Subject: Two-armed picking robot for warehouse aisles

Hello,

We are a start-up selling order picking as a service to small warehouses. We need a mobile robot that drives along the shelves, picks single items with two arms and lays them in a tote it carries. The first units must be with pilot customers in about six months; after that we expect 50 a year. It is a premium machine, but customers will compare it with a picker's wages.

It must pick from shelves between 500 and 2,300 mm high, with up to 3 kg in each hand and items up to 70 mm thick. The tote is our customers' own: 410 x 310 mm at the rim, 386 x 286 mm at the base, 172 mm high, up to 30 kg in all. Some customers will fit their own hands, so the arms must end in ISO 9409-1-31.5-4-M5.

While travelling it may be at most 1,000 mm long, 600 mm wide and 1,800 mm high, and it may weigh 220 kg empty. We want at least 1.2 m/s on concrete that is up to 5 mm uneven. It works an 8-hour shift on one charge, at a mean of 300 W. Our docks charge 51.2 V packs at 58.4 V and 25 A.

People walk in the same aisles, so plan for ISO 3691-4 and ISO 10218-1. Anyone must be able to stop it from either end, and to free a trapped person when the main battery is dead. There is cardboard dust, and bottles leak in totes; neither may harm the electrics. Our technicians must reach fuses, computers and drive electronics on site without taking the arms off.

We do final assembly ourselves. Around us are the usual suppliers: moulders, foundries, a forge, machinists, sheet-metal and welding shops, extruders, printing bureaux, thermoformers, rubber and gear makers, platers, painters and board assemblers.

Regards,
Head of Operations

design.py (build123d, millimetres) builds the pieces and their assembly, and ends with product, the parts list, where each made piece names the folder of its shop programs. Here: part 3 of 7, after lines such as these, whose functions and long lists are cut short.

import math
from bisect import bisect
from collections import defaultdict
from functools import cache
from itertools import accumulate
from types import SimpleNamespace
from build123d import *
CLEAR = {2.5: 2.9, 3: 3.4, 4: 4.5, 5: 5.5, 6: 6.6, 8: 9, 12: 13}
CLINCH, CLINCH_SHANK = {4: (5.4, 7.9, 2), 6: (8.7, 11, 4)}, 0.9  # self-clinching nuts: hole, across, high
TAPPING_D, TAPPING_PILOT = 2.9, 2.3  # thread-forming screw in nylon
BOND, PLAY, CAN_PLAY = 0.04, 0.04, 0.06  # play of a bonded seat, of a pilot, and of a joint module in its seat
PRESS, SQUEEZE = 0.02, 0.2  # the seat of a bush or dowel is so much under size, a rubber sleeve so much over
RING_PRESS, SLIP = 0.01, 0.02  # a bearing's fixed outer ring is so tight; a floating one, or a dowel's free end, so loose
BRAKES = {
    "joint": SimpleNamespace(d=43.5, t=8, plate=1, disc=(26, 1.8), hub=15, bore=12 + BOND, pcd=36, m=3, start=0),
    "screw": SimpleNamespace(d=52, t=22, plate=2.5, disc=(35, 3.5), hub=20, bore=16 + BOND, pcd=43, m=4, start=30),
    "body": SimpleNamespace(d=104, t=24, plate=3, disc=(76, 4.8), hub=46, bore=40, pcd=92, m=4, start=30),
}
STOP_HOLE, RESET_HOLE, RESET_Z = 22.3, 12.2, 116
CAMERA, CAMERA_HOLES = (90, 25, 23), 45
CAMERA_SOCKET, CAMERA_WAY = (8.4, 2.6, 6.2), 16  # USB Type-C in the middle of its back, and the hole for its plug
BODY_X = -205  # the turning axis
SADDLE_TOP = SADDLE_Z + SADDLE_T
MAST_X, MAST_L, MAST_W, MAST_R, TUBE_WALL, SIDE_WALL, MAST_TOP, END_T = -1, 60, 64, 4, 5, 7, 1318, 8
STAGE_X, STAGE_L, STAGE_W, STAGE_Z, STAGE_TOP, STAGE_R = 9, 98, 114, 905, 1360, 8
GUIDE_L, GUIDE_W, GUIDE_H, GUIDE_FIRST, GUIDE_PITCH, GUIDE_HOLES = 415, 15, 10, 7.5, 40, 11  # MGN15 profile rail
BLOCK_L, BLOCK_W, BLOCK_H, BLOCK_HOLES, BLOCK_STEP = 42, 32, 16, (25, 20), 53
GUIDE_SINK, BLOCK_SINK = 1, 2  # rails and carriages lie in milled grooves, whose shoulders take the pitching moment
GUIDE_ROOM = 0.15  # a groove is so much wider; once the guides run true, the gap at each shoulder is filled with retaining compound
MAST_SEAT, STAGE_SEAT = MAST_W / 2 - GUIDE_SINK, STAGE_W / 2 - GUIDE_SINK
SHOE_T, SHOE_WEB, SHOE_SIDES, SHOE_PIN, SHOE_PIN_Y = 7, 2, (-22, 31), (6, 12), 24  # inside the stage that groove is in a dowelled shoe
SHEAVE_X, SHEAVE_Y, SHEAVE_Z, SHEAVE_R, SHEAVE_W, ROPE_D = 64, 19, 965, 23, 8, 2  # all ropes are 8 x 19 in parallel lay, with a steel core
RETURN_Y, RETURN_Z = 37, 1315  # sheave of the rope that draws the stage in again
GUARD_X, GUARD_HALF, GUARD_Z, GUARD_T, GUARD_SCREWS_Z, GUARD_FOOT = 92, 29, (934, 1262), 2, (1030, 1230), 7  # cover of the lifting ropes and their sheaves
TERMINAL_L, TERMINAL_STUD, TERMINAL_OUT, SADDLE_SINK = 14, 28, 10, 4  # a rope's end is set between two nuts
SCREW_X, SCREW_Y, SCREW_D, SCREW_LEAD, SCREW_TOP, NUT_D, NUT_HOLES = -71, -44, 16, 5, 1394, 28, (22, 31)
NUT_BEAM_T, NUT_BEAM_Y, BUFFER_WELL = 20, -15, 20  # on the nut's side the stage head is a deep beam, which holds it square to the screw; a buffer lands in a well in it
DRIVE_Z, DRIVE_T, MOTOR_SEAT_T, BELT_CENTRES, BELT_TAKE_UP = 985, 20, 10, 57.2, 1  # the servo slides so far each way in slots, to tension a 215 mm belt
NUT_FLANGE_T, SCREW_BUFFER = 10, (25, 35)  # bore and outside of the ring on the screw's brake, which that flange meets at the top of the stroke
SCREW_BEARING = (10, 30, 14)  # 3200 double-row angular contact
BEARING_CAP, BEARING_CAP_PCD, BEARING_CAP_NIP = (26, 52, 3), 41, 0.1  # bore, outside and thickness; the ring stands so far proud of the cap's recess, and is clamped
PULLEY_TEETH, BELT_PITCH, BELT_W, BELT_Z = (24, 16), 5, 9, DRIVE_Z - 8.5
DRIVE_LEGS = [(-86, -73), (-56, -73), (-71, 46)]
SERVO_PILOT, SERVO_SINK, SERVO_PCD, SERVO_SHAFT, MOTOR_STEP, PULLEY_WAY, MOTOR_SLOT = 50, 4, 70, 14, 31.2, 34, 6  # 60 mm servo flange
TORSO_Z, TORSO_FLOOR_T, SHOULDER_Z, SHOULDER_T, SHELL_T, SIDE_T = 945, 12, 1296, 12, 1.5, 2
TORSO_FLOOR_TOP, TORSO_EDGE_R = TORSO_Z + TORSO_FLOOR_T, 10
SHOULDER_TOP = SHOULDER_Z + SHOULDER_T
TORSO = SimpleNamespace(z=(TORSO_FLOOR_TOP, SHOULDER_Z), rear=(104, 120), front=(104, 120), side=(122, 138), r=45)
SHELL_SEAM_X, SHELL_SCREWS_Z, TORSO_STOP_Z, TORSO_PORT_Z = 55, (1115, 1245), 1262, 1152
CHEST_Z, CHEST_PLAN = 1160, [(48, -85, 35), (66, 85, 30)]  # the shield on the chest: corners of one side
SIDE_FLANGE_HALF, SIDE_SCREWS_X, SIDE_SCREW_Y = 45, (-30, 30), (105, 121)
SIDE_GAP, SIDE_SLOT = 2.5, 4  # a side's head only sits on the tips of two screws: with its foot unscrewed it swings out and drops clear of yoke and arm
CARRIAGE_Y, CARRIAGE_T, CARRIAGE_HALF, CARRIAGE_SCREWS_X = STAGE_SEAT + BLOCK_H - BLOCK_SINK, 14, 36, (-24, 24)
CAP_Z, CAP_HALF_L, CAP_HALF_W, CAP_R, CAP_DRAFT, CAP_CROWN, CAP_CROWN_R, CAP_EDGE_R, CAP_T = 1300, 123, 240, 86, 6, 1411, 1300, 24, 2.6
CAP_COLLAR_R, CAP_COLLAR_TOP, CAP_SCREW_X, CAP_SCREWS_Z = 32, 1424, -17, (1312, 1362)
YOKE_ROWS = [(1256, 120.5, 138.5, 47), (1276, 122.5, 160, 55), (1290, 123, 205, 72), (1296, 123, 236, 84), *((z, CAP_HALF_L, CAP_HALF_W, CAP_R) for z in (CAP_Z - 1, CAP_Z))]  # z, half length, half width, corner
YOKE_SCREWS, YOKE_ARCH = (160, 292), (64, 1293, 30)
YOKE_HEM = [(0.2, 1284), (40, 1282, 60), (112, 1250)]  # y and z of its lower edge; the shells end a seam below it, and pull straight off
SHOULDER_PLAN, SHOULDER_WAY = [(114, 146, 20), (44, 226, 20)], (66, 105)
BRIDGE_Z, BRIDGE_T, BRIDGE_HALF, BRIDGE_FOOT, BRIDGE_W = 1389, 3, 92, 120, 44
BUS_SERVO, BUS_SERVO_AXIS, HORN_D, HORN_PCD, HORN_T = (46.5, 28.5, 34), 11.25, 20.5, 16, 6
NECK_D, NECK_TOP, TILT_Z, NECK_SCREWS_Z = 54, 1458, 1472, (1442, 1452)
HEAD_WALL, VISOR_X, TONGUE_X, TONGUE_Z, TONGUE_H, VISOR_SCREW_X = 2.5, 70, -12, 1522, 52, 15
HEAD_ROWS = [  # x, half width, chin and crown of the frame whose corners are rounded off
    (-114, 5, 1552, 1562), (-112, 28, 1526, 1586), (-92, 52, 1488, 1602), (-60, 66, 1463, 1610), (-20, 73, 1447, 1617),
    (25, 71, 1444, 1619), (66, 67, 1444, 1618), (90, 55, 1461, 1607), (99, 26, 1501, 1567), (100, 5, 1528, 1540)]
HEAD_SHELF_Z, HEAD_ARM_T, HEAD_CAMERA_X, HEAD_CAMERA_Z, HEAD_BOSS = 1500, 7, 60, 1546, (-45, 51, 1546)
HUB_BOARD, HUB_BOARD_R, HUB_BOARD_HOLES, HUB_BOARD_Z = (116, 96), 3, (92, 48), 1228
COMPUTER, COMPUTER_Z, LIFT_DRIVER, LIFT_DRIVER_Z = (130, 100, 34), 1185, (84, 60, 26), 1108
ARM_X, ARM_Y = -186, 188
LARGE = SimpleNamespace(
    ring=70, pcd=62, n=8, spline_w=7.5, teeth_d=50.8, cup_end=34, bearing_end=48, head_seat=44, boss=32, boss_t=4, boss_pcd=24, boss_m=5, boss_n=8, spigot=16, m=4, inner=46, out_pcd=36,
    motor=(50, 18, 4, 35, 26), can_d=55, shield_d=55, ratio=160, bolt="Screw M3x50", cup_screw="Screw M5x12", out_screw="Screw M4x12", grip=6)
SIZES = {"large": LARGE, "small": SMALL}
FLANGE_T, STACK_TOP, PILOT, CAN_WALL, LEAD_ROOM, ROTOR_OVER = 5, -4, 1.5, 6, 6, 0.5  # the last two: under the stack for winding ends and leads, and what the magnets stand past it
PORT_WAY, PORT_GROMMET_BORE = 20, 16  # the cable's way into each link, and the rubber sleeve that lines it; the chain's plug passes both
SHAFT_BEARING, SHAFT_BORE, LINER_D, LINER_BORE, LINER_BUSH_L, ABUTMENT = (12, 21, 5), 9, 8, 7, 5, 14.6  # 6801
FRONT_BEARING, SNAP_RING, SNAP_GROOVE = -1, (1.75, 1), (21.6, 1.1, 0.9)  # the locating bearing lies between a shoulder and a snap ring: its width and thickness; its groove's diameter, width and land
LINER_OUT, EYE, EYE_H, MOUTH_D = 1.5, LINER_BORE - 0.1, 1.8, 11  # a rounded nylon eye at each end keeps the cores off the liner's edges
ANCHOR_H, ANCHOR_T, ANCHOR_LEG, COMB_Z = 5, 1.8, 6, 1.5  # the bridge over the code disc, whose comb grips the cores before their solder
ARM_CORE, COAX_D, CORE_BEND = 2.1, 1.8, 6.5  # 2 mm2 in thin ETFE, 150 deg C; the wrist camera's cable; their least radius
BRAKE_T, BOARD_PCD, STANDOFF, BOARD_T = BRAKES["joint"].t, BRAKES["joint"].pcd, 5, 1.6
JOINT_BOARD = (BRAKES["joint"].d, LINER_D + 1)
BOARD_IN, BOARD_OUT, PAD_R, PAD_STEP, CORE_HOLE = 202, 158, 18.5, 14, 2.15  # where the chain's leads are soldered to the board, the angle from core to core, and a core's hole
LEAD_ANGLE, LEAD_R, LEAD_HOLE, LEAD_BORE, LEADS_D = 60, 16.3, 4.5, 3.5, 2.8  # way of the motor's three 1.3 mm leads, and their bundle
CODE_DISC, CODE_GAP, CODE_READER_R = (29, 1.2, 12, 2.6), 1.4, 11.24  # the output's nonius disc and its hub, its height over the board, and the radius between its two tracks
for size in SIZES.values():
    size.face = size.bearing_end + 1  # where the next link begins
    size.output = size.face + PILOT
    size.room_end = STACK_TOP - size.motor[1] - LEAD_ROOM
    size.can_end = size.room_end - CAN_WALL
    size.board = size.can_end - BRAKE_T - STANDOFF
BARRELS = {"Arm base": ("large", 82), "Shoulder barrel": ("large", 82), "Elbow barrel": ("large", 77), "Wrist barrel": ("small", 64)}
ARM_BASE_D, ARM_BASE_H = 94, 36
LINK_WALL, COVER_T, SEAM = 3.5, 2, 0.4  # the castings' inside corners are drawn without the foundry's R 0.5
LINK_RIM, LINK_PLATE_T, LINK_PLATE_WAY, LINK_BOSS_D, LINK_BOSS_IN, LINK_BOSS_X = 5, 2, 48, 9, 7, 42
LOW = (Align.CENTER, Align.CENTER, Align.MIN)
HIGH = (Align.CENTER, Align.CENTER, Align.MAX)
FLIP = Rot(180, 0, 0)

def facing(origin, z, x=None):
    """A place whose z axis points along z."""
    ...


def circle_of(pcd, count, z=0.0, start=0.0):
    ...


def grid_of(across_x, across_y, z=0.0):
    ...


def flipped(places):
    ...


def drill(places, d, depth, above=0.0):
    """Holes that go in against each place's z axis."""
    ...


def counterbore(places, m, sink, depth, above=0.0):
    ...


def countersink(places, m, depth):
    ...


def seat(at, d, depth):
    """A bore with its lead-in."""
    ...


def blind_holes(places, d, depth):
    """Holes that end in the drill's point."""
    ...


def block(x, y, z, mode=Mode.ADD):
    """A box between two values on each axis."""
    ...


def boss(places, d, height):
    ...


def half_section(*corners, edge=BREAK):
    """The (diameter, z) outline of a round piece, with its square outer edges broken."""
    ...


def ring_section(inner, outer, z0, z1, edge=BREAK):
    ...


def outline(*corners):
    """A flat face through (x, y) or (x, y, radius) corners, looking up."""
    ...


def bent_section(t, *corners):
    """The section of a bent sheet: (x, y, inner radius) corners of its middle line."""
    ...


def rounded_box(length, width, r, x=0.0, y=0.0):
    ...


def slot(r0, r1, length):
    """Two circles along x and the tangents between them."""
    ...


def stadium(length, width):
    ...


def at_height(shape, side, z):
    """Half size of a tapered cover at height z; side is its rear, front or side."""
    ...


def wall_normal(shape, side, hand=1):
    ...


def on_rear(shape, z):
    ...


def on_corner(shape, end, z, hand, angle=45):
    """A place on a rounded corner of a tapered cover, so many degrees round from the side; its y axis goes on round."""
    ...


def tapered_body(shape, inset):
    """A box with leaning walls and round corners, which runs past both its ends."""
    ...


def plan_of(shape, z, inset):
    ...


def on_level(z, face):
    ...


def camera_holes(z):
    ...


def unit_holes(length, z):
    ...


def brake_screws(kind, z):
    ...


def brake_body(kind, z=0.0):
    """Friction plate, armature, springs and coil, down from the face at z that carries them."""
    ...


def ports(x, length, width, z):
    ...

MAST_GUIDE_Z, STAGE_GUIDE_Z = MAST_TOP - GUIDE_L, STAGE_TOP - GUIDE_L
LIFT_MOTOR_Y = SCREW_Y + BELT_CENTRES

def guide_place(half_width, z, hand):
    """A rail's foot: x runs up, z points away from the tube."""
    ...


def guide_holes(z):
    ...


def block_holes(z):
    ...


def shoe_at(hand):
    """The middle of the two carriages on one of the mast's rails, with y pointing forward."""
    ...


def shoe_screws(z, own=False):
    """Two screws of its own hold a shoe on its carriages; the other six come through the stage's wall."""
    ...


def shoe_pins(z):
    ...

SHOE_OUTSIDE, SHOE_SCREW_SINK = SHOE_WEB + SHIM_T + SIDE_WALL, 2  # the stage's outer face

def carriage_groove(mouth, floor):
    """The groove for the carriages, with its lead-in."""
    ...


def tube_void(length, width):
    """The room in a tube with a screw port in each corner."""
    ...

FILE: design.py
def lift_tube(x, length, width, r, z0, z1, guide_z):
    extrude(on_level(z0, rounded_box(length, width, r, x)), z1 - z0)
    extrude(Pos(x, 0, z0) * tube_void(length, width), z1 - z0, mode=Mode.SUBTRACT)
    drill(ports(x, length, width, z1), 6, 20)
    for hand in (1, -1):
        block((MAST_X - (GUIDE_W + GUIDE_ROOM) / 2, MAST_X + (GUIDE_W + GUIDE_ROOM) / 2), (hand * (width / 2 - GUIDE_SINK), hand * width), (z0, z1), Mode.SUBTRACT)
        drill([guide_place(width / 2 - GUIDE_SINK, guide_z, hand) * at for at in guide_holes(0)], 3, SIDE_WALL - GUIDE_SINK)


@cache
def make_mast():
    with BuildPart() as mast:
        lift_tube(MAST_X, MAST_L, MAST_W, MAST_R, SADDLE_TOP, MAST_TOP, MAST_GUIDE_Z)
        drill(flipped(ports(MAST_X, MAST_L, MAST_W, SADDLE_TOP)), 6, 20)
    return mast.part


STAGE_FRONT = STAGE_X + STAGE_L / 2
SHEAVE_BLOCK_T, SHEAVE_BLOCK_HALF = 14, SHEAVE_Y - SHEAVE_W / 2 - 0.5
RETURN_AT = Pos(0, RETURN_Y - SHEAVE_Y, RETURN_Z - SHEAVE_Z)  # the same block again, with one sheave
RETURN_SLOT = (SHEAVE_W + 3, RETURN_Z - SHEAVE_R - 7)  # its width and foot; it is open at the top


def sheave_block_screws(x):
    return [facing((x, 0, SHEAVE_Z + dz), (1, 0, 0)) for dz in (13, 27)]


def guard_screws(x):
    return [facing((x, 0, z), (1, 0, 0)) for z in GUARD_SCREWS_Z]


@cache
def make_rope_guard():
    """It fills its opening in the torso's floor over the whole stroke."""
    def body(inset):
        x, y = GUARD_X - inset, GUARD_HALF - inset
        extrude(on_level(GUARD_Z[0] + inset, outline((STAGE_FRONT, -y), (x, -y, 4 - inset), (x, y, 4 - inset), (STAGE_FRONT, y))), GUARD_Z[1] - GUARD_Z[0] - inset)

    with BuildPart() as guard:
        body(0)
        with BuildPart(mode=Mode.SUBTRACT):
            body(GUARD_T)
        boss(guard_screws(STAGE_FRONT), 14, GUARD_X - STAGE_FRONT - 1)
        counterbore(guard_screws(GUARD_X), 4, GUARD_X - STAGE_FRONT - GUARD_FOOT, GUARD_X - STAGE_FRONT)
    return guard.part

@cache
def make_stage():
    with BuildPart() as stage:
        lift_tube(STAGE_X, STAGE_L, STAGE_W, STAGE_R, STAGE_Z, STAGE_TOP, STAGE_GUIDE_Z)
        for hand in (1, -1):
            counterbore([shoe_at(hand) * at for at in shoe_screws(SHOE_OUTSIDE)], 3, SHOE_SCREW_SINK, SIDE_WALL)
            drill([shoe_at(hand) * at for at in shoe_pins(SHOE_OUTSIDE)], SHOE_PIN[0] - PRESS, SIDE_WALL)
        drill(guard_screws(STAGE_FRONT), 4, TUBE_WALL)
        drill([at * hole for at in (Pos(), RETURN_AT) for hole in sheave_block_screws(STAGE_FRONT)], 5, TUBE_WALL)
        extrude(facing((STAGE_FRONT, RETURN_Y, STAGE_TOP), (1, 0, 0), (0, 0, 1)) * rounded_box(2 * (STAGE_TOP - RETURN_SLOT[1]), RETURN_SLOT[0], 4), -TUBE_WALL - 2, mode=Mode.SUBTRACT)
        for y in (SHEAVE_Y, -SHEAVE_Y):
            extrude(facing((STAGE_FRONT, y, SHEAVE_Z), (1, 0, 0), (0, 0, 1)) * rounded_box(2 * SHEAVE_R + 14, SHEAVE_W + 3, 4), -TUBE_WALL, mode=Mode.SUBTRACT)
    return stage.part


@cache
def make_guide_rail():
    with BuildPart() as rail:
        block((0, GUIDE_L), (-GUIDE_W / 2, GUIDE_W / 2), (0, GUIDE_H))
        for s in (1, -1):
            block((0, GUIDE_L), (s * (GUIDE_W / 2 - 1), s * GUIDE_W), (6, 8.5), Mode.SUBTRACT)  # ball tracks
        drill(guide_holes(GUIDE_H), 3.5, GUIDE_H)
        drill(guide_holes(GUIDE_H), 6, 4.5)
    return rail.part


@cache
def make_guide_block():
    with BuildPart() as carriage:
        block((-BLOCK_L / 2, BLOCK_L / 2), (-BLOCK_W / 2, BLOCK_W / 2), (4, BLOCK_H))
        block((-BLOCK_L, BLOCK_L), (-GUIDE_W / 2 - 0.03, GUIDE_W / 2 + 0.03), (0, GUIDE_H + 0.03), Mode.SUBTRACT)
        for s in (1, -1):
            block((-BLOCK_L / 2, BLOCK_L / 2), (s * (GUIDE_W / 2 - 0.97), s * (GUIDE_W / 2 + 1)), (6.03, 8.47))  # its balls
        drill(grid_of(*BLOCK_HOLES[::-1], BLOCK_H), 3, 4.5)
    return carriage.part


def rope_ends(x, z):
    return [Pos(x, s * SHEAVE_Y, z) for s in (1, -1)]


@cache
def make_mast_cap():
    nose, y, ear = SHEAVE_X - SHEAVE_R + 8, MAST_W / 2 + 1, MAST_SEAT + BLOCK_H
    side = [(nose, SHEAVE_Y + 7, 6), (MAST_X + MAST_L / 2, y, 6), (MAST_X + 15, y, 5.5), (MAST_X + 15, ear, 3), (MAST_X - 15, ear, 3), (MAST_X - 15, y, 5.5), (MAST_X - MAST_L / 2 - 1, y, 6)]
    with BuildPart() as cap:  # its ears keep the stage's carriages on their rails
        extrude(on_level(MAST_TOP, outline(*side, *[(x, -y, r) for x, y, r in side[::-1]])), END_T)
        drill([Pos(MAST_X, 0, MAST_TOP + END_T)], 50, END_T)
        drill(ports(MAST_X, MAST_L, MAST_W, MAST_TOP + END_T), CLEAR[6], END_T)
        drill(rope_ends(SHEAVE_X - SHEAVE_R, MAST_TOP + END_T), CLEAR[5], END_T)
    return cap.part


SCREW_AT = Pos(SCREW_X, SCREW_Y, 0)
HEAD_HALF_W = STAGE_SEAT + 12
STAGE_REAR = STAGE_X - STAGE_L / 2


@cache
def make_stage_head():
    top = STAGE_TOP + NUT_BEAM_T
    with BuildPart() as head:  # it carries the ball nut, and keeps the torso's carriages on their rails
        extrude(on_level(STAGE_TOP, outline((STAGE_FRONT, HEAD_HALF_W, 8), (STAGE_REAR + 1, HEAD_HALF_W, 8), (STAGE_REAR + 1, SCREW_Y + 24, 8), (SCREW_X - 20, SCREW_Y + 24, 8), (SCREW_X - 20, -HEAD_HALF_W, 8), (STAGE_FRONT, -HEAD_HALF_W, 8))), NUT_BEAM_T)
        block((STAGE_REAR - STAGE_R, STAGE_FRONT), (NUT_BEAM_Y, HEAD_HALF_W), (STAGE_TOP + END_T, top), Mode.SUBTRACT)
        extrude(on_level(STAGE_TOP, rounded_box(68, 84, 10, STAGE_X)), NUT_BEAM_T, mode=Mode.SUBTRACT)
        drill([Pos(0, -BUFFER_Y, top)], BUFFER_WELL, NUT_BEAM_T - END_T)
        drill(ports(STAGE_X, STAGE_L, STAGE_W, top), CLEAR[6], NUT_BEAM_T)
        drill([SCREW_AT * at for at in grid_of(*NUT_HOLES, top)], CLEAR[5], NUT_BEAM_T)
        drill([SCREW_AT * Pos(0, 0, top)], NUT_D + 0.4, NUT_BEAM_T)
    return head.part


@cache
def make_sheave_block():
    face = facing((STAGE_FRONT, 0, SHEAVE_Z + 13), (1, 0, 0), (0, 0, 1))
    with BuildPart() as carrier:
        extrude(face * rounded_box(46, 2 * SHEAVE_BLOCK_HALF, 3), SHEAVE_BLOCK_T)
        counterbore(sheave_block_screws(STAGE_FRONT + SHEAVE_BLOCK_T), 5, SHEAVE_BLOCK_T / 2, SHEAVE_BLOCK_T)
        drill([facing((SHEAVE_X, SHEAVE_BLOCK_HALF, SHEAVE_Z), (0, 1, 0))], 5, 2 * SHEAVE_BLOCK_HALF)
    return carrier.part


@cache
def make_sheave(rope):
    d, groove, width = 2 * SHEAVE_R + 4, 2 * SHEAVE_R - rope - 0.6, SHEAVE_W
    bed = (width + 1 - rope) / 2
    with BuildPart() as sheave:
        revolve(half_section((10.1, 0.5), (d, 0.5), (d, 1.5), (groove, bed), (groove, bed + rope), (d, width - 0.5), (d, width + 0.5), (10.1, width + 0.5), edge=0), Axis.Z)
    return sheave.part


@cache
def make_rope_terminal():
    with BuildPart() as terminal:
        revolve(half_section((0, -TERMINAL_L), (8, -TERMINAL_L), (8, 0), (5, 0), (5, TERMINAL_STUD), (0, TERMINAL_STUD), edge=0.4), Axis.Z)
    return terminal.part


SCREW_BEARING_Z = DRIVE_Z + BEARING_CAP[2]
SCREW_SHOULDER = SCREW_BEARING_Z + SCREW_BEARING[2]
PULLEY_Z = DRIVE_Z - 16
SCREW_END = PULLEY_Z - 9


@cache
def make_ball_screw():
    with BuildPart() as screw:
        revolve(half_section((0, SCREW_END), (SCREW_BEARING[0], SCREW_END), (SCREW_BEARING[0], SCREW_SHOULDER), (SCREW_D, SCREW_SHOULDER), (SCREW_D, SCREW_TOP), (0, SCREW_TOP)), Axis.Z)
        block((4.2, 6), (-5, 5), (SCREW_END, DRIVE_Z), Mode.SUBTRACT)  # flat for the pulley
    return screw.part


@cache
def make_ball_nut():
    with BuildPart() as nut:
        revolve(half_section((SCREW_D + 0.06, STAGE_TOP - NUT_FLANGE_T), (47, STAGE_TOP - NUT_FLANGE_T), (47, STAGE_TOP), (NUT_D, STAGE_TOP), (NUT_D, STAGE_TOP + 32), (SCREW_D + 0.06, STAGE_TOP + 32)), Axis.Z)
        block((-20, 20), (-30, 30), (STAGE_TOP - 50, STAGE_TOP + 50), Mode.INTERSECT)
        drill(grid_of(*NUT_HOLES, STAGE_TOP), 5, NUT_FLANGE_T)
    return nut.part


SCREW_BRAKE_AT = SCREW_AT * Pos(0, 0, DRIVE_Z + DRIVE_T) * Rot(0, 180, 0)
SCREW_BUFFER_Z = DRIVE_Z + DRIVE_T + BRAKES["screw"].t


@cache
def make_screw_brake():
    with BuildPart() as brake:  # on the screw itself, so that it holds the torso without the belt
        brake_body("screw")
    return brake.part


def pulley_r(teeth):
    return teeth * BELT_PITCH / (2 * math.pi) - 0.57


@cache
def make_pulley(teeth, bore):
    r = pulley_r(teeth)
    with BuildPart() as pulley:
        Cylinder(r, BELT_W + 2, align=LOW)
        with PolarLocations(r - 0.4, teeth):
            Cylinder(1.55, BELT_W + 2, align=LOW, mode=Mode.SUBTRACT)
        boss([Pos(0, 0, -2), Pos(0, 0, BELT_W + 2)], 2 * r + (4 if teeth < 20 else 0), 2)
        boss([Pos(0, 0, BELT_W + 4)], bore + 5, 1)
        with BuildSketch(Plane.XY.offset(-2)):  # bore with a flat
            Circle(bore / 2)
            with Locations((bore / 2 - 0.8, 0)):
                Rectangle(5, bore, align=(Align.MIN, Align.CENTER), mode=Mode.SUBTRACT)
        extrude(amount=20, mode=Mode.SUBTRACT)
    return pulley.part


@cache
def make_belt():
    big, small = (pulley_r(teeth) + 0.02 for teeth in PULLEY_TEETH)
    with BuildPart() as belt:
        extrude(slot(big + 1.7, small + 1.7, BELT_CENTRES), BELT_W / 2, both=True)
        extrude(slot(big, small, BELT_CENTRES), BELT_W / 2, both=True, mode=Mode.SUBTRACT)
    return belt.part


LIFT_MOTOR_AT = Pos(SCREW_X, LIFT_MOTOR_Y, DRIVE_Z + MOTOR_SEAT_T)


@cache
def make_lift_servo():
    with BuildPart() as servo:
        extrude(rounded_box(60, 60, 6), 112)
        boss([Pos(0, 0, 112)], 54, 24)  # encoder
        boss([Pos(0, 0, -3)], SERVO_PILOT, 3)
        block((-12, 12), (30, 42), (80, 108))  # sockets
        drill([Pos(0, 0, -3) * FLIP], SERVO_SHAFT + 0.06, 40)
        drill(flipped(circle_of(SERVO_PCD, 4, 0, 45)), 5, 10)
    return servo.part


@cache
def make_lift_servo_shaft():
    with BuildPart() as shaft:
        revolve(half_section((0, -27), (SERVO_SHAFT, -27), (SERVO_SHAFT, 36.9), (0, 36.9)), Axis.Z)
        block((SERVO_SHAFT / 2 - 0.8, 9), (-7, 7), (-27, -MOTOR_SEAT_T), Mode.SUBTRACT)
    return shaft.part


def bearing_cap_screws():
    return flipped(circle_of(BEARING_CAP_PCD, 3, DRIVE_Z, 90))


@cache
def make_bearing_cap():
    bore, outside, t = BEARING_CAP
    with BuildPart() as cap:  # it holds the screw when the drive pushes down
        revolve(ring_section(bore, outside, DRIVE_Z, SCREW_BEARING_Z, 0), Axis.Z)
        countersink(bearing_cap_screws(), 4, t)
    return cap.part


@cache
def make_drive_plate():
    rear, front = SCREW_Y - 38, LIFT_MOTOR_Y + 40
    slotted = lambda d: Rot(0, 0, 90) * stadium(d + 2 * BELT_TAKE_UP, d)
    with BuildPart() as plate:
        extrude(on_level(DRIVE_Z, rounded_box(59, front - rear, 6, SCREW_X - 0.5, (front + rear) / 2)), DRIVE_T)
        block((-120, 0), (LIFT_MOTOR_Y - MOTOR_STEP, 100), (DRIVE_Z + MOTOR_SEAT_T, DRIVE_Z + DRIVE_T), Mode.SUBTRACT)
        drill([SCREW_AT * Pos(0, 0, DRIVE_Z) * FLIP], BEARING_CAP[1] + 0.2, BEARING_CAP[2] + BEARING_CAP_NIP)
        seat(SCREW_AT * Pos(0, 0, SCREW_BEARING_Z + BEARING_CAP_NIP) * FLIP, SCREW_BEARING[1] - RING_PRESS, SCREW_BEARING[2] - BEARING_CAP_NIP)
        drill([SCREW_AT * at for at in bearing_cap_screws()], 4, 15)
        drill([SCREW_AT * Pos(0, 0, DRIVE_Z + DRIVE_T)], SCREW_BEARING[1] - 5, DRIVE_T)
        drill([SCREW_BRAKE_AT * at for at in flipped(brake_screws("screw", 0))], 4, 12)
        extrude(LIFT_MOTOR_AT * slotted(SERVO_PILOT + PLAY), -SERVO_SINK, mode=Mode.SUBTRACT)
        drill([LIFT_MOTOR_AT], PULLEY_WAY, MOTOR_SEAT_T)
        extrude([Pos((LIFT_MOTOR_AT * at).position) * slotted(MOTOR_SLOT) for at in circle_of(SERVO_PCD, 4, 0, 45)], -MOTOR_SEAT_T, mode=Mode.SUBTRACT)
        drill([Pos(x, y, DRIVE_Z + DRIVE_T) for x, y in DRIVE_LEGS], 5, DRIVE_T)
    return plate.part


# ================================================================ torso
def carriage_ends(z):
    return [Pos(MAST_X + x, s * (CARRIAGE_Y + CARRIAGE_T / 2), z) for x in CARRIAGE_SCREWS_X for s in (1, -1)]


def side_screws(which, z):
    return [Pos(x, s * SIDE_SCREW_Y[which], z) for x in SIDE_SCREWS_X for s in (1, -1)]


@cache
def make_torso_floor():
    y, notch, deep, guard = STAGE_W / 2 + 2, BLOCK_W / 2 + 2, STAGE_SEAT + BLOCK_H + 0.5, GUARD_HALF + 2
    side = [(STAGE_REAR - 2, y, 5.5), (MAST_X - notch, y, 3), (MAST_X - notch, deep, 3), (MAST_X + notch, deep, 3), (MAST_X + notch, y, 3),
            (STAGE_FRONT + 3, y, 5.5), (STAGE_FRONT + 3, guard, 3), (GUARD_X + 1.5, guard, 5.5)]  # too close round stage and guard for a finger
    with BuildPart() as floor:
        extrude(on_level(TORSO_Z, plan_of(TORSO, TORSO_FLOOR_TOP, 0)), TORSO_FLOOR_T)
        fillet(floor.edges().group_by(Axis.Z)[0], TORSO_EDGE_R)
        extrude(on_level(TORSO_Z, outline(*side, *[(a, -b, r) for a, b, r in side[::-1]])), TORSO_FLOOR_T, mode=Mode.SUBTRACT)
        drill(carriage_ends(TORSO_FLOOR_TOP) + [Pos(*at, TORSO_FLOOR_TOP) for at in (*DRIVE_LEGS, (SHEAVE_X + SHEAVE_R, RETURN_Y))], CLEAR[5], TORSO_FLOOR_T)
        drill(side_screws(0, TORSO_FLOOR_TOP), CLEAR[4], TORSO_FLOOR_T)
    return floor.part


CARRIAGE_IN = BLOCK_H - BLOCK_SINK


def on_carriage(z):
    """A place on the outside of a carriage plate, in the plate's own frame."""
    return Pos(z - STAGE_GUIDE_Z, 0, CARRIAGE_IN + CARRIAGE_T)


@cache
def make_carriage_plate():
    """In the frame of its rail."""
    low, high, face = TORSO_FLOOR_TOP - STAGE_GUIDE_Z, SHOULDER_Z - STAGE_GUIDE_Z, CARRIAGE_IN + CARRIAGE_T
    with BuildPart() as plate:
        extrude(on_level(CARRIAGE_IN, rounded_box(high - low, 2 * CARRIAGE_HALF, 2, (high + low) / 2)), CARRIAGE_T)
        carriage_groove(CARRIAGE_IN, BLOCK_H)
        counterbore(block_holes(face), 3, face - BLOCK_H - 5, CARRIAGE_T)
        drill([facing((x, y, CARRIAGE_IN + CARRIAGE_T / 2), (s, 0, 0)) for x, s in ((low, -1), (high, 1)) for y in CARRIAGE_SCREWS_X], 5, 17)
        drill([on_carriage(z) * at for z, sizes in ((COMPUTER_Z, COMPUTER), (LIFT_DRIVER_Z, LIFT_DRIVER)) for at in unit_holes(sizes[0], 0)], 4, CARRIAGE_T)
        drill([on_carriage(HUB_BOARD_Z) * at for at in grid_of(*HUB_BOARD_HOLES)], 3, CARRIAGE_T)
    return plate.part


def arm_seat(hand):
    return facing((ARM_X - BODY_X, hand * ARM_Y, SHOULDER_Z), (0, 0, -1), (1, 0, 0))


def bridge_screws(z):
    return grid_of(BRIDGE_W - 20, BRIDGE_FOOT + BRIDGE_HALF + 4, z)


def carry_module(at, size, wall):
    """The bore and the threads in the wall that carries a joint module."""
    seat(at, size.can_d + CAN_PLAY, wall)
    drill([at * hole for hole in circle_of(size.pcd, size.n)], 3, wall)


@cache
def make_shoulder_plate():
    half = SHOULDER_PLAN + [(-x, y, r) for x, y, r in SHOULDER_PLAN[::-1]]
    y = HEAD_HALF_W + 2
    way = [(STAGE_FRONT + 3, y, 6), (STAGE_REAR - 3, y, 6), (STAGE_REAR - 3, SCREW_Y + 27, 3), (SCREW_X - 23, SCREW_Y + 27, 6), (SCREW_X - 23, -y, 6), (STAGE_FRONT + 3, -y, 6)]
    x, tip, near = STAGE_FRONT + SHEAVE_BLOCK_T + 3, SHEAVE_X + SHEAVE_R + 5, RETURN_Y - SHEAVE_Y - SHEAVE_BLOCK_HALF - 3.5
    way += [(STAGE_FRONT + 3, near, 3), (x, near, 3), (x, RETURN_Y - 8, 3), (tip, RETURN_Y - 8, 3), (tip, RETURN_Y + 10, 3), (STAGE_FRONT + 3, RETURN_Y + 10, 3)]  # for the return sheave
    with BuildPart() as plate:
        extrude(on_level(SHOULDER_Z, outline(*half, *[(-x, -y, r) for x, y, r in half])), SHOULDER_T)
        extrude(on_level(SHOULDER_Z, outline(*way)), SHOULDER_T, mode=Mode.SUBTRACT)
        for hand in (1, -1):
            carry_module(arm_seat(hand), LARGE, SHOULDER_T)
            extrude(on_level(SHOULDER_Z, rounded_box(36, 36, 8, SHOULDER_WAY[0], hand * SHOULDER_WAY[1])), SHOULDER_T, mode=Mode.SUBTRACT)  # cable way
        drill(carriage_ends(SHOULDER_TOP) + rope_ends(SHEAVE_X + SHEAVE_R, SHOULDER_TOP), CLEAR[5], SHOULDER_T)
        drill(side_screws(1, SHOULDER_TOP), 4, SHOULDER_T)
        drill(grid_of(*YOKE_SCREWS, SHOULDER_TOP), CLEAR[3], SHOULDER_T)
        drill(bridge_screws(SHOULDER_TOP), 4, SHOULDER_T)
    return plate.part


def shell_screws(end):
    return [on_corner(TORSO, end, z, hand) for z in SHELL_SCREWS_Z for hand in (1, -1)]


@cache
def make_torso_shell(end):
    s, low = 1 if end == "front" else -1, YOKE_ROWS[0][0]
    (_, crown), (y0, z0, r), (y1, z1) = YOKE_HEM
    hem = [(y0, z0 - SEAM, r), (y0 + (y1 - y0) * (z0 - low) / (z0 - z1), low - SEAM), (300, low - SEAM), (300, TORSO_FLOOR_TOP + SEAM)]
    with BuildPart() as shell:
        add(tapered_body(TORSO, 0))
        add(tapered_body(TORSO, SHELL_T), mode=Mode.SUBTRACT)
        extrude(Plane.YZ.offset(s * SHELL_SEAM_X) * outline((0, crown - SEAM), *hem, *[(-c[0], *c[1:]) for c in hem[::-1]]), s * 300, mode=Mode.INTERSECT)
        drill(shell_screws(end), CLEAR[4], 3, 1)
        if end == "rear":
            drill([on_rear(TORSO, TORSO_STOP_Z)], STOP_HOLE, 3, 1)
            drill([on_rear(TORSO, TORSO_PORT_Z)], RESET_HOLE, 3, 1)
    return shell.part


CHEST = facing((at_height(TORSO, "front", CHEST_Z), 0, CHEST_Z), wall_normal(TORSO, "front"), (0, 1, 0))


@cache
def make_chest_plate():
    with BuildPart() as plate:
        extrude(outline(*CHEST_PLAN, *[(-x, y, r) for x, y, r in CHEST_PLAN[::-1]]), SHELL_T)
    return plate.part


@cache
def make_torso_side():
    low, high = TORSO_FLOOR_TOP + SIDE_T / 2, SHOULDER_Z - SIDE_GAP - SIDE_T / 2
    web = lambda z: at_height(TORSO, "side", z) - (SHELL_T + SIDE_T / 2) / wall_normal(TORSO, "side").Y
    with BuildPart() as side:
        add(tapered_body(TORSO, SHELL_T))
        add(tapered_body(TORSO, SHELL_T + SIDE_T), mode=Mode.SUBTRACT)
        block((-300, 300), (90, 300), (TORSO_FLOOR_TOP + 2 * SIDE_T + 0.3, SHOULDER_Z - SIDE_GAP - 2 * SIDE_T - 0.3), Mode.INTERSECT)
        for end in ("rear", "front"):
            with Locations(on_corner(TORSO, end, 1100, 1, 60)):
                Box(600, 100, 60, align=(Align.CENTER, Align.MIN, Align.CENTER), mode=Mode.SUBTRACT)
        extrude(Plane.YZ * bent_section(SIDE_T, (SIDE_SCREW_Y[0] - 8, low), (web(low), low, 2), (web(high), high, 2), (SIDE_SCREW_Y[1] - 8, high)), SIDE_FLANGE_HALF, both=True)
        drill([at for end in ("rear", "front") for at in shell_screws(end) if at.position.Y > 0], CLINCH[4][0], 6)
        drill([at for at in side_screws(0, TORSO_FLOOR_TOP + SIDE_T) if at.position.Y > 0], CLINCH[4][0], SIDE_T)
        extrude([at * Rot(0, 0, 90) * slot(CLEAR[4] / 2, CLEAR[4] / 2, SIDE_SLOT) for at in side_screws(1, SHOULDER_Z) if at.position.Y > 0], -SIDE_GAP - SIDE_T, mode=Mode.SUBTRACT)
    return side.part


def cap_screws(hand, x=CAP_SCREW_X):
    lean = math.tan(math.radians(CAP_DRAFT))
    return [facing((x, hand * (CAP_HALF_W - (z - CAP_Z) * lean), z), (0, hand, lean)) for z in CAP_SCREWS_Z]


@cache
def cap_body(inset, below=0.0):
    """The shoulder cap as a solid: drafted walls, a crown, and a collar round the neck."""
    wall = inset / math.cos(math.radians(CAP_DRAFT)) - below * math.tan(math.radians(CAP_DRAFT))
    r, centre, collar, cove = CAP_CROWN_R - inset, CAP_CROWN - CAP_CROWN_R, CAP_COLLAR_R - inset, 12 + inset
    crown = lambda x: (x, centre + math.sqrt(r * r - x * x))
    reach = CAP_COLLAR_R + 12
    rise = math.sqrt((CAP_CROWN_R + 12) ** 2 - reach ** 2)
    foot = (reach * r / (CAP_CROWN_R + 12), centre + rise * r / (CAP_CROWN_R + 12))
    top = (reach - cove * math.cos(0.1), centre + rise - cove * math.sin(0.1))
    with BuildPart() as cap:
        extrude(on_level(CAP_Z - below, rounded_box(2 * (CAP_HALF_L - wall), 2 * (CAP_HALF_W - wall), CAP_R - wall)), 150 + below, taper=CAP_DRAFT)
        with BuildSketch(Plane.XZ):
            with BuildLine():
                Polyline(crown(300), (300, CAP_Z - 50), (0, CAP_Z - 50), (0, CAP_COLLAR_TOP + 3), (collar - 0.5, CAP_COLLAR_TOP + 3), top)
                RadiusArc(top, foot, -cove)
                ThreePointArc(foot, crown(170), crown(300))
            make_face()
        revolve(axis=Axis.Z, mode=Mode.INTERSECT)
        fillet([e for e in cap.edges() if e.bounding_box().min.Z > CAP_Z + 50 and math.hypot(e.center().X, e.center().Y) > 90], CAP_EDGE_R - inset)
    return cap.part


@cache
def make_shoulder_cap():
    with BuildPart() as cap:
        add(cap_body(0))
        add(cap_body(CAP_T, 5), mode=Mode.SUBTRACT)
        block((-300, 300), (-300, 300), (CAP_Z + 0.4, CAP_COLLAR_TOP - 3), Mode.INTERSECT)
        drill(cap_screws(1) + cap_screws(-1), CLEAR[3], 4, 1)
    return cap.part


@cache
def shoulder_yoke():
    """The cove under one shoulder."""
    half, top, r = YOKE_ARCH
    lean = math.tan(math.radians(CAP_DRAFT))
    inside = lambda z: CAP_HALF_W - (z - CAP_Z) * lean - CAP_T / math.cos(math.radians(CAP_DRAFT)) - 0.02
    lug_top, plate_end = CAP_SCREWS_Z[1] + 6, SHOULDER_PLAN[1][1] + 1
    with BuildPart() as yoke:
        loft([on_level(z, rounded_box(2 * a, 2 * b, corner)) for z, a, b, corner in YOKE_ROWS], ruled=True)
        extrude(on_level(SHOULDER_Z, rounded_box(2 * CAP_HALF_L - 5, 2 * CAP_HALF_W - 14, CAP_R - 3)), 10, mode=Mode.SUBTRACT)
        add(tapered_body(TORSO, -0.4), mode=Mode.SUBTRACT)
        extrude(Plane.YZ * outline((YOKE_HEM[0][0], 1400), *YOKE_HEM, (300, YOKE_HEM[-1][1]), (300, 1400)), 200, both=True, mode=Mode.INTERSECT)
        extrude(Plane.XZ.offset(-TORSO.side[1] - 2.5) * outline((-half - 8, 1200), (half + 8, 1200), (half + 8, top, r), (-half - 8, top, r)), -200, mode=Mode.SUBTRACT)
        extrude(Pos(0, ARM_Y, 1200) * stadium(ARM_BASE_D + 1 + 2 * (ARM_X - BODY_X), ARM_BASE_D + 1), SHOULDER_Z + 0.2 - 1200, mode=Mode.SUBTRACT)
        extrude(Plane.YZ * outline((plate_end, SHOULDER_Z + 0.2), (inside(CAP_Z), SHOULDER_Z + 0.2), (inside(CAP_Z), CAP_Z), (inside(lug_top), lug_top), (plate_end - 8, lug_top), (plate_end - 8, SHOULDER_TOP + 12), (plate_end, SHOULDER_TOP + 1)), 23, both=True)
        drill(cap_screws(1) + cap_screws(1, -CAP_SCREW_X), TAPPING_PILOT, 20)
        drill([at for at in grid_of(*YOKE_SCREWS, SHOULDER_Z) if at.position.Y > 0], TAPPING_PILOT, 10)
    return yoke.part


@cache
def make_yoke_half(hand):
    with BuildPart() as half:  # two halves fit the printer; they are bonded and filled before painting
        add(shoulder_yoke())
        block((0, hand * 200), (-10, 300), (1200, 1400), Mode.INTERSECT)
    return half.part


PAN_SERVO = Pos(0, 0, BRIDGE_Z) * Rot(0, 0, 90)
BUFFER_Y = STAGE_SEAT - 1
TRUNK_CLIP = Pos(15, 43, BRIDGE_Z) * FLIP  # the spiral cable hangs from it
NECK_Z = BRIDGE_Z + HORN_T
NECK_WAY_Z = NECK_Z + 8.5
TILT_SERVO = facing((0, BUS_SERVO[2] / 2, TILT_Z), (0, 1, 0), (0, 0, -1))


def servo_face_holes(z):
    return [Pos(x, s * 11, z) for x in (14, 30) for s in (1, -1)]


def servo_side_holes(out=0.0):
    return [facing((TILT_Z - z, BUS_SERVO[1] / 2 + out, -BUS_SERVO[2] / 2), (0, 1, 0)) for z in NECK_SCREWS_Z]


@cache
def make_neck_bridge():
    foot, top, y = SHOULDER_TOP + BRIDGE_T / 2, BRIDGE_Z + BRIDGE_T / 2, BRIDGE_HALF - BRIDGE_T / 2
    with BuildPart() as bridge:
        extrude(Plane.YZ * bent_section(BRIDGE_T, (-BRIDGE_FOOT + 4, foot), (-y, foot, 3), (-y, top, 3), (y, top, 3), (y, foot, 3), (BRIDGE_FOOT - 4, foot)), BRIDGE_W / 2, both=True)
        drill([Pos(0, 0, BRIDGE_Z + BRIDGE_T)], HORN_D + 1.5, BRIDGE_T)
        drill([PAN_SERVO * at for at in servo_face_holes(BRIDGE_T)], CLEAR[2.5], BRIDGE_T)
        drill(bridge_screws(SHOULDER_TOP + BRIDGE_T), CLEAR[4], BRIDGE_T)
        drill([Pos(0, s * BUFFER_Y, BRIDGE_Z + BRIDGE_T) for s in (1, -1)], 4, BRIDGE_T)
        drill([TRUNK_CLIP], CLEAR[6], BRIDGE_T)
    return bridge.part


@cache
def make_hub_board():
    with BuildPart() as board:
        extrude(rounded_box(*HUB_BOARD, HUB_BOARD_R), BOARD_T)
        drill(grid_of(*HUB_BOARD_HOLES, BOARD_T), 3.2, BOARD_T)
    return board.part


# ================================================================ neck and head
@cache
def make_bus_servo():
    length, width, height = BUS_SERVO
    with BuildPart() as servo:
        extrude(rounded_box(length, width, 3, length / 2 - BUS_SERVO_AXIS), -height)
        drill([Pos()], 8.06, 10)
        drill(servo_face_holes(0) + servo_side_holes(), 2.5, 4)
    return servo.part


@cache
def make_servo_horn():
    with BuildPart() as horn:
        revolve(half_section((0, -9.9), (8, -9.9), (8, 0.3), (HORN_D, 0.3), (HORN_D, HORN_T), (0, HORN_T), edge=0.2), Axis.Z)
        drill(circle_of(HORN_PCD, 4, HORN_T, 45), 2.5, 5)
    return horn.part


@cache
def make_neck():
    length, width, height = BUS_SERVO
    shelf = TILT_Z + BUS_SERVO_AXIS - length - 0.3
    with BuildPart() as neck:
        revolve(half_section((0, NECK_Z), (NECK_D, NECK_Z), (NECK_D, NECK_TOP - 20), (NECK_D - 2, NECK_TOP - 2), (NECK_D - 5, NECK_TOP), (0, NECK_TOP), edge=0), Axis.Z)
        drill([Pos(0, 0, shelf - 4)], NECK_D - 8, shelf - NECK_Z - 8)
        drill([Pos(0, 0, NECK_TOP)], 24, NECK_TOP - shelf + 5)
        block((-width / 2 - 0.02, width / 2 + 0.4), (-height / 2 - 0.3, height / 2 + 0.3), (shelf, NECK_TOP), Mode.SUBTRACT)
        block((0, 22), (-5, 5), (shelf - 5, NECK_TOP), Mode.SUBTRACT)  # cable way
        extrude(facing((18, 0, NECK_WAY_Z + 3), (1, 0, 0), (0, 1, 0)) * rounded_box(14, 14, 4), 12, mode=Mode.SUBTRACT)  # under the cap's collar
        drill(circle_of(HORN_PCD, 4, NECK_Z + 4, 45), CLEAR[2.5], 4)
        counterbore([TILT_SERVO * at for at in servo_side_holes(15)], 2.5, 10, 16)
    return neck.part


def head_section(x, half, chin, crown, fullness=2.7):
    """The head's outline across x."""
    mid, edges = (chin + crown) / 2, []
    for high in (crown - mid, chin - mid):
        turns = [k * math.pi / 400 for k in range(401)]
        fine = [Vector(x, half * math.copysign(abs(math.cos(t)) ** (2 / fullness), math.cos(t)), mid + high * (math.sin(t) ** (2 / fullness) if 0 < k < 400 else 0)) for k, t in enumerate(turns)]
        run = [0, *accumulate((b - a).length for a, b in zip(fine, fine[1:]))]
        spots = [(bisect(run, s := run[-1] * k / 12) - 1, s) for k in range(1, 12)]
        points = [fine[0], *(fine[i] + (fine[i + 1] - fine[i]) * ((s - run[i]) / (run[i + 1] - run[i])) for i, s in spots), fine[-1]]
        edges.append(Edge.make_spline(points, [Vector(0, 0, way * high).normalized() * (run[-1] / 12) for way in (1, -1)], parameters=list(range(13)), scale=False))
    return Wire(edges)


def rounded_off(rows):
    """Cuts every corner of a frame of rows."""
    mix = lambda a, b, part: tuple(u + (v - u) * part for u, v in zip(a, b))
    return [rows[0], *[mix(a, b, part) for a, b in zip(rows, rows[1:]) for part in (0.25, 0.75)][1:-1], rows[-1]]

@cache
def head_body(inset):
    xs, halves, chins, crowns = zip(*HEAD_ROWS)
    shrunk = lambda value, low, high: value + inset * (low + high - 2 * value) / (high - low)
    height = lambda z: shrunk(z, min(chins), max(crowns))
    rows = rounded_off(rounded_off(HEAD_ROWS))
    return Solid.make_loft([head_section(shrunk(x, xs[0], xs[-1]), shrunk(half, -max(halves), max(halves)), height(chin), height(crown)) for x, half, chin, crown in rows])


def visor_outline(gap):
    """The visor from the side: the face and its tongue."""
    x, tip, half = VISOR_X + gap, TONGUE_X + gap, TONGUE_H / 2 - gap
    return Plane.XZ * outline((x, 1400), (200, 1400), (200, 1700), (x, 1700), (x, TONGUE_Z + half, 8 + gap), (tip, TONGUE_Z + half, 22 - gap), (tip, TONGUE_Z - half, 22 - gap), (x, TONGUE_Z - half, 8 + gap))


def head_bosses():
    x, y, z = HEAD_BOSS
    return [facing((x, s * y, z), (1, 0, 0)) for s in (1, -1)]


VISOR_SEAT_Y = 70.2


def visor_screws():
    return [facing((VISOR_SCREW_X, s * VISOR_SEAT_Y, TONGUE_Z), (0, s, 0)) for s in (1, -1)]


@cache
def make_head_shell():
    with BuildPart() as shell:
        add(head_body(0))
        with BuildPart(mode=Mode.SUBTRACT):
            add(head_body(HEAD_WALL))
            for at in head_bosses():
                extrude(at * rounded_box(12, 12, 5), -80, mode=Mode.SUBTRACT)
        extrude(visor_outline(0), 100, both=True, mode=Mode.SUBTRACT)
        extrude(on_level(1400, outline((-44, -30, 28), (100, -30), (100, 30), (-44, 30, 28))), 75, mode=Mode.SUBTRACT)  # way for the neck
        drill(head_bosses(), TAPPING_PILOT, 10)
    return shell.part


HEAD_CAMERA = facing((HEAD_CAMERA_X, 0, HEAD_CAMERA_Z), (1, 0, 0), (0, 1, 0))


@cache
def make_visor():
    with BuildPart() as visor:
        add(head_body(0))
        add(head_body(HEAD_WALL), mode=Mode.SUBTRACT)
        extrude(visor_outline(SEAM), 100, both=True, mode=Mode.INTERSECT)
        extrude(HEAD_CAMERA * Pos(0, 0, 15) * stadium(80, 13), 40, mode=Mode.SUBTRACT)
        drill(visor_screws(), 6, 0, 4)
        drill(visor_screws(), CLEAR[3], 5)
    return visor.part


HORN_FACE = TILT_SERVO * Pos(0, 0, HORN_T)


@cache
def make_head_frame():
    x, y, z = HEAD_BOSS
    arm = HORN_FACE.position.Y
    with BuildPart() as frame:
        block((x, HEAD_CAMERA_X), (-56, 56), (HEAD_SHELF_Z, HEAD_SHELF_Z + 4))
        block((x, x + 4), (-y - 5, y + 5), (HEAD_SHELF_Z, z + 6))
        block((HEAD_CAMERA_X - 4, HEAD_CAMERA_X), (-32, 32), (HEAD_SHELF_Z, HEAD_CAMERA_Z + CAMERA[1] / 2))
        for s in (1, -1):
            block((VISOR_SCREW_X - 8, VISOR_SCREW_X + 8), (s * 50, s * 75), (HEAD_SHELF_Z, TONGUE_Z + 7))
        add(head_body(HEAD_WALL + 0.05), mode=Mode.INTERSECT)
        extrude(Plane.XZ.offset(-arm) * outline((-22, HEAD_SHELF_Z + 1), (-9, TILT_Z - 12, 10), (9, TILT_Z - 12, 10), (22, HEAD_SHELF_Z + 1)), -HEAD_ARM_T)
        drill([HORN_FACE * at for at in circle_of(HORN_PCD, 4, HEAD_ARM_T, 45)], CLEAR[2.5], HEAD_ARM_T)
        drill([Pos(24, 0, HEAD_SHELF_Z + 4)], 22, 4)  # cable way
        drill([at * Pos(0, 0, 4) for at in head_bosses()] + [HEAD_CAMERA * at for at in camera_holes(0)], CLEAR[3], 4)
        drill([HEAD_CAMERA], CAMERA_WAY, 4)
        drill(visor_screws(), TAPPING_PILOT, 12)
    return frame.part


# ================================================================ joint modules of the arms; only their barrels are seen
def spline_end(size):
    return FLANGE_T + size.spline_w


@cache
def make_barrel(name):
    kind, d = BARRELS[name]
    size = SIZES[kind]
    bore, web = size.ring + PLAY, size.teeth_d + 2.4
    outside = [(ARM_BASE_D, 0.3), (ARM_BASE_D, ARM_BASE_H), (d, ARM_BASE_H)] if name == "Arm base" else [(d, 0.3)]
    with BuildPart() as barrel:
        revolve(half_section((bore, 0.3), *outside, (d, size.bearing_end), (bore, size.bearing_end), (bore, size.cup_end), (web, size.cup_end), (web, spline_end(size)), (bore, spline_end(size))), Axis.Z)
        drill(circle_of(size.pcd, size.n, size.cup_end), CLEAR[3], size.cup_end - spline_end(size))
    return barrel.part


def lead_way(z):
    """Where the motor's leads come through to the board."""
    return Rot(0, 0, LEAD_ANGLE) * Pos(LEAD_R, 0, z)


@cache
def make_motor_housing(kind):
    size = SIZES[kind]
    od, stack, bearing = size.motor[0], STACK_TOP - size.motor[1], SHAFT_BEARING[1] + SLIP
    with BuildPart() as housing:  # the rear bearing slides in its bore
        revolve(half_section((size.shield_d, FLANGE_T), (size.ring, FLANGE_T), (size.ring, 0), (size.can_d, 0), (size.can_d, size.can_end), (bearing, size.can_end),
                             (bearing, size.room_end), (od - 2.6, size.room_end), (od - 2.6, stack), (od + BOND, stack), (od + BOND, 2), (size.shield_d, 2), edge=0.3), Axis.Z)
        drill(circle_of(size.pcd, size.n, FLANGE_T), CLEAR[3], FLANGE_T)
        blind_holes(flipped(brake_screws("joint", size.can_end)), 3, CAN_WALL + 2)
        drill([lead_way(size.room_end)], LEAD_HOLE, CAN_WALL)
    return housing.part


@cache
def make_bearing_shield(kind):
    size = SIZES[kind]
    bearing, width = SHAFT_BEARING[1] - RING_PRESS, SHAFT_BEARING[2]
    groove, groove_w, land = SNAP_GROOVE
    slit, end = FRONT_BEARING - groove_w, FRONT_BEARING - groove_w - land
    with BuildPart() as shield:
        revolve(half_section((bearing - 2.4, FLANGE_T), (size.shield_d - 0.03, FLANGE_T), (size.shield_d - 0.03, 2), (bearing + 4, 2), (bearing + 4, end), (bearing, end),
                             (bearing, FRONT_BEARING + width), (bearing - 2.4, FRONT_BEARING + width), edge=0.3), Axis.Z)
        revolve(ring_section(bearing - 1, groove, slit, FRONT_BEARING, 0), Axis.Z, mode=Mode.SUBTRACT)
    return shield.part


@cache
def make_snap_ring():
    (width, t), groove = SNAP_RING, SNAP_GROOVE[0]
    with BuildPart() as ring:
        revolve(ring_section(groove - 2 * width, groove, -t, 0, 0), Axis.Z, 330)
    return ring.part


@cache
def make_rotor_shaft(kind):
    size = SIZES[kind]
    journal, rotor, end = SHAFT_BEARING[0], size.motor[4] - BOND, size.can_end - BRAKE_T - 3
    top, foot = STACK_TOP + ROTOR_OVER, STACK_TOP - size.motor[1] - ROTOR_OVER
    with BuildPart() as shaft:
        revolve(half_section((SHAFT_BORE, spline_end(size) - 0.3), (journal, spline_end(size) - 0.3), (journal, FRONT_BEARING), (ABUTMENT, FRONT_BEARING), (ABUTMENT, top), (rotor, top), (rotor, foot), (rotor + 3, foot),
                             (rotor + 3, size.room_end + 3), (ABUTMENT, size.room_end + 3), (ABUTMENT, size.room_end), (journal, size.room_end), (journal, end), (SHAFT_BORE, end), edge=0.3), Axis.Z)
    return shaft.part


@cache
def make_circular_spline(kind):
    size = SIZES[kind]
    with BuildPart() as spline:  # its fine teeth are drawn as a smooth face
        revolve(ring_section(size.teeth_d + 0.1, size.ring, FLANGE_T, spline_end(size)), Axis.Z)
        drill(circle_of(size.pcd, size.n, spline_end(size)), 3.5, size.spline_w)
    return spline.part


def cup_screws(size, z):
    return flipped(circle_of(size.boss_pcd, size.boss_n, z))


@cache
def make_flexspline(kind):
    size = SIZES[kind]
    d, top = size.teeth_d - 0.1, size.cup_end
    with BuildPart() as cup:
        revolve(half_section((d - 1.4, FLANGE_T + 0.3), (d, FLANGE_T + 0.3), (d, top - 2.2), (d - 3.4, top - 0.5), (size.boss, top - 0.5), (size.boss, top), (size.spigot + 0.01, top), (size.spigot + 0.01, top - size.boss_t),
                             (size.boss, top - size.boss_t), (size.boss, top - 1.2), (d - 4, top - 1.2), (d - 1.4, top - 2.5), edge=0), Axis.Z)
        drill(cup_screws(size, top - size.boss_t), CLEAR[size.boss_m], size.boss_t)
    return cup.part


@cache
def make_wave_generator(kind):
    size = SIZES[kind]
    d, low, high = size.teeth_d - 1.6, FLANGE_T + 0.3, spline_end(size) - 0.3
    hub = FRONT_BEARING + SHAFT_BEARING[2]
    with BuildPart() as plug:  # with its thin ball bearing; its hub bears on the locating bearing's inner ring
        revolve(half_section((SHAFT_BEARING[0] + BOND, hub), (ABUTMENT, hub), (ABUTMENT, low), (d, low), (d, high), (0.9 * d, high), (0.9 * d, high - 2), (0.8 * d, high - 2), (0.8 * d, high), (SHAFT_BEARING[0] + BOND, high), edge=0.2), Axis.Z)
    return plug.part


SEAL_W, SEAL_T, SEAL_GRIP = 5, 2.5, 0.6  # the lip is drawn as it is before it goes on


@cache
def make_output_outer_ring(kind):
    size = SIZES[kind]
    bore, mid = size.inner + 0.1, (size.cup_end + size.bearing_end - SEAL_T) / 2
    with BuildPart() as ring:  # with its crossed rollers
        revolve(half_section((bore, size.cup_end), (size.ring, size.cup_end), (size.ring, size.bearing_end), (size.inner + SEAL_W, size.bearing_end), (size.inner + SEAL_W, size.bearing_end - SEAL_T), (bore, size.bearing_end - SEAL_T),
                             (bore, mid + 1.5), (bore - 3, mid), (bore, mid - 1.5)), Axis.Z)
        counterbore(circle_of(size.pcd, size.n, size.bearing_end), 3, size.bearing_end - size.head_seat, size.bearing_end - size.cup_end)
    return ring.part


@cache
def make_output_inner_ring(kind):
    size = SIZES[kind]
    mid, tip = (size.cup_end + size.bearing_end - SEAL_T) / 2, size.cup_end - size.boss_t + 0.5
    with BuildPart() as ring:  # its ground spigot centres the flexspline
        revolve(half_section((LINER_D + BOND, tip), (size.spigot, tip), (size.spigot, size.cup_end), (size.inner, size.cup_end),
                             (size.inner, mid - 1.5), (size.inner - 3, mid), (size.inner, mid + 1.5), (size.inner, size.output), (LINER_D + BOND, size.output)), Axis.Z)
        drill(circle_of(size.out_pcd, size.n, size.output, 45 * (size.n == 4)), size.m, 7)
        drill(cup_screws(size, size.cup_end), size.boss_m, 9)
    return ring.part


@cache
def make_joint_brake():
    with BuildPart() as brake:
        brake_body("joint")
        drill([lead_way(0)], LEAD_HOLE, BRAKE_T)
    return brake.part


@cache
def make_joint_board():
    with BuildPart() as board:
        Cylinder(JOINT_BOARD[0] / 2, BOARD_T, align=LOW)
        Hole(JOINT_BOARD[1] / 2)
        drill(circle_of(BOARD_PCD, 3, BOARD_T), 3.2, BOARD_T)
        drill([Rot(0, 0, s * PAD_STEP - angle) * Pos(PAD_R, 0, BOARD_T) for angle in (BOARD_IN, BOARD_OUT) for s in (1, -1)], CORE_HOLE, BOARD_T)
    return board.part


@cache
def make_code_disc():
    d, t, hub, length = CODE_DISC
    with BuildPart() as disc:  # its fine poles reach its own reader only, not the rotor's
        revolve(half_section((LINER_D + BOND, 0), (hub, 0), (hub, length - t), (d, length - t), (d, length), (LINER_D + BOND, length), edge=0.3), Axis.Z)
    return disc.part


def liner_end(size):
    return size.board - BOARD_T - CODE_GAP - CODE_DISC[3]


def eye_section(outside, z):
    """A ring whose bore is rounded into both its faces."""
    r = EYE_H / 2 - 0.1
    return Plane.XZ * outline((EYE / 2, z, r), (outside / 2, z), (outside / 2, z + EYE_H, 0.5), (EYE / 2, z + EYE_H, r))


@cache
def make_liner_mouth():
    """From the output's face."""
    with BuildPart() as mouth:
        revolve(ring_section(LINER_D + 0.2, MOUTH_D, 0, LINER_OUT, 0), Axis.Z)
        revolve(eye_section(MOUTH_D, LINER_OUT), Axis.Z)
    return mouth.part


@cache
def make_core_anchor():
    """From the board's rear face; the board's three screws hold it."""
    disc, _, hub, length = CODE_DISC
    deck, eye, screws = ANCHOR_H - ANCHOR_T, CODE_GAP + length + 0.4, circle_of(BOARD_PCD, 3)
    cores = [angle + k * PAD_STEP for angle in (BOARD_IN, BOARD_OUT) for k in (-1, 0, 1)]
    first, last, grip = min(cores) - 10, max(cores) + 10, (ARM_CORE - SQUEEZE) / 2
    with BuildPart() as anchor:
        boss([Pos(0, 0, deck)], disc + 3, ANCHOR_T)
        boss(screws, ANCHOR_LEG, ANCHOR_H)
        revolve(Rot(0, 0, first) * ring_section(disc + 1.4, JOINT_BOARD[0] - 0.5, COMB_Z, ANCHOR_H, 0), Axis.Z, last - first)
        boss([Pos(0, 0, deck)], hub + 5, eye + EYE_H - 0.6 - deck)
        drill([Pos(0, 0, eye)], hub + 1, eye)
        drill([Pos(0, 0, eye + EYE_H)], MOUTH_D - 1, EYE_H)
        revolve(eye_section(MOUTH_D, eye), Axis.Z)
        extrude([Rot(0, 0, angle) * Pos(PAD_R, 0) * slot(grip, grip, 5) for angle in cores], ANCHOR_H, mode=Mode.SUBTRACT)
        drill(circle_of(BOARD_PCD, 3, ANCHOR_H), CLEAR[3], ANCHOR_H)
    return anchor.part


def arm_liner(size):
    return make_liner(LINER_D, LINER_BORE, size.output + LINER_OUT - liner_end(size))


@cache
def make_liner(outer, bore, length):
    """The tube that keeps the cable off a spinning shaft."""
    with BuildPart() as tube:
        Cylinder(outer / 2, length, align=HIGH)
        Hole(bore / 2)
    return tube.part


# ================================================================ links of the arms
def output_holes(size, z=0.0):
    return circle_of(size.out_pcd, size.n, z, 45 * (size.n == 4))


def take_output(at, size):
    """Pilot, screw holes and cable way in the wall that is screwed to a module's output; at looks toward the module."""
    seat(at, size.inner + PLAY, PILOT)
    drill([at], PORT_WAY, PILOT + size.grip + 1)
    drill([at * hole for hole in output_holes(size)], CLEAR[size.m], PILOT + size.grip + 1)


def pillow(link, inset, z_open, z_closed):
    """One half of a link, closed and rounded at z_closed."""
    way = math.copysign(1, z_closed - z_open)
    with BuildPart() as half:
        extrude(on_level(z_open - way * bool(inset), slot(link.r[0] - inset, link.r[1] - inset, link.length)), way * (abs(z_closed - z_open) - inset + bool(inset)))
        fillet(half.edges().group_by(Axis.Z)[-1 if way > 0 else 0], LINK_EDGE_R - inset)
    return half.part


LINK_EDGE_R = 25


def post_tops(link, out=0.0):
    return [Pos(x, 0, COVER_T - link.depth - link.cover - out) * FLIP for x in link.posts]


def link_plate_screws(link, out=0.0):
    xs = [LINK_BOSS_X + k * (link.length - 2 * LINK_BOSS_X) / (link.screws - 1) for k in range(link.screws)]
    half = lambda x: link.r[0] + (link.r[1] - link.r[0]) * x / link.length - LINK_BOSS_IN
    return [Pos(x, s * half(x), -link.depth - out) * FLIP for x in xs for s in (1, -1)]
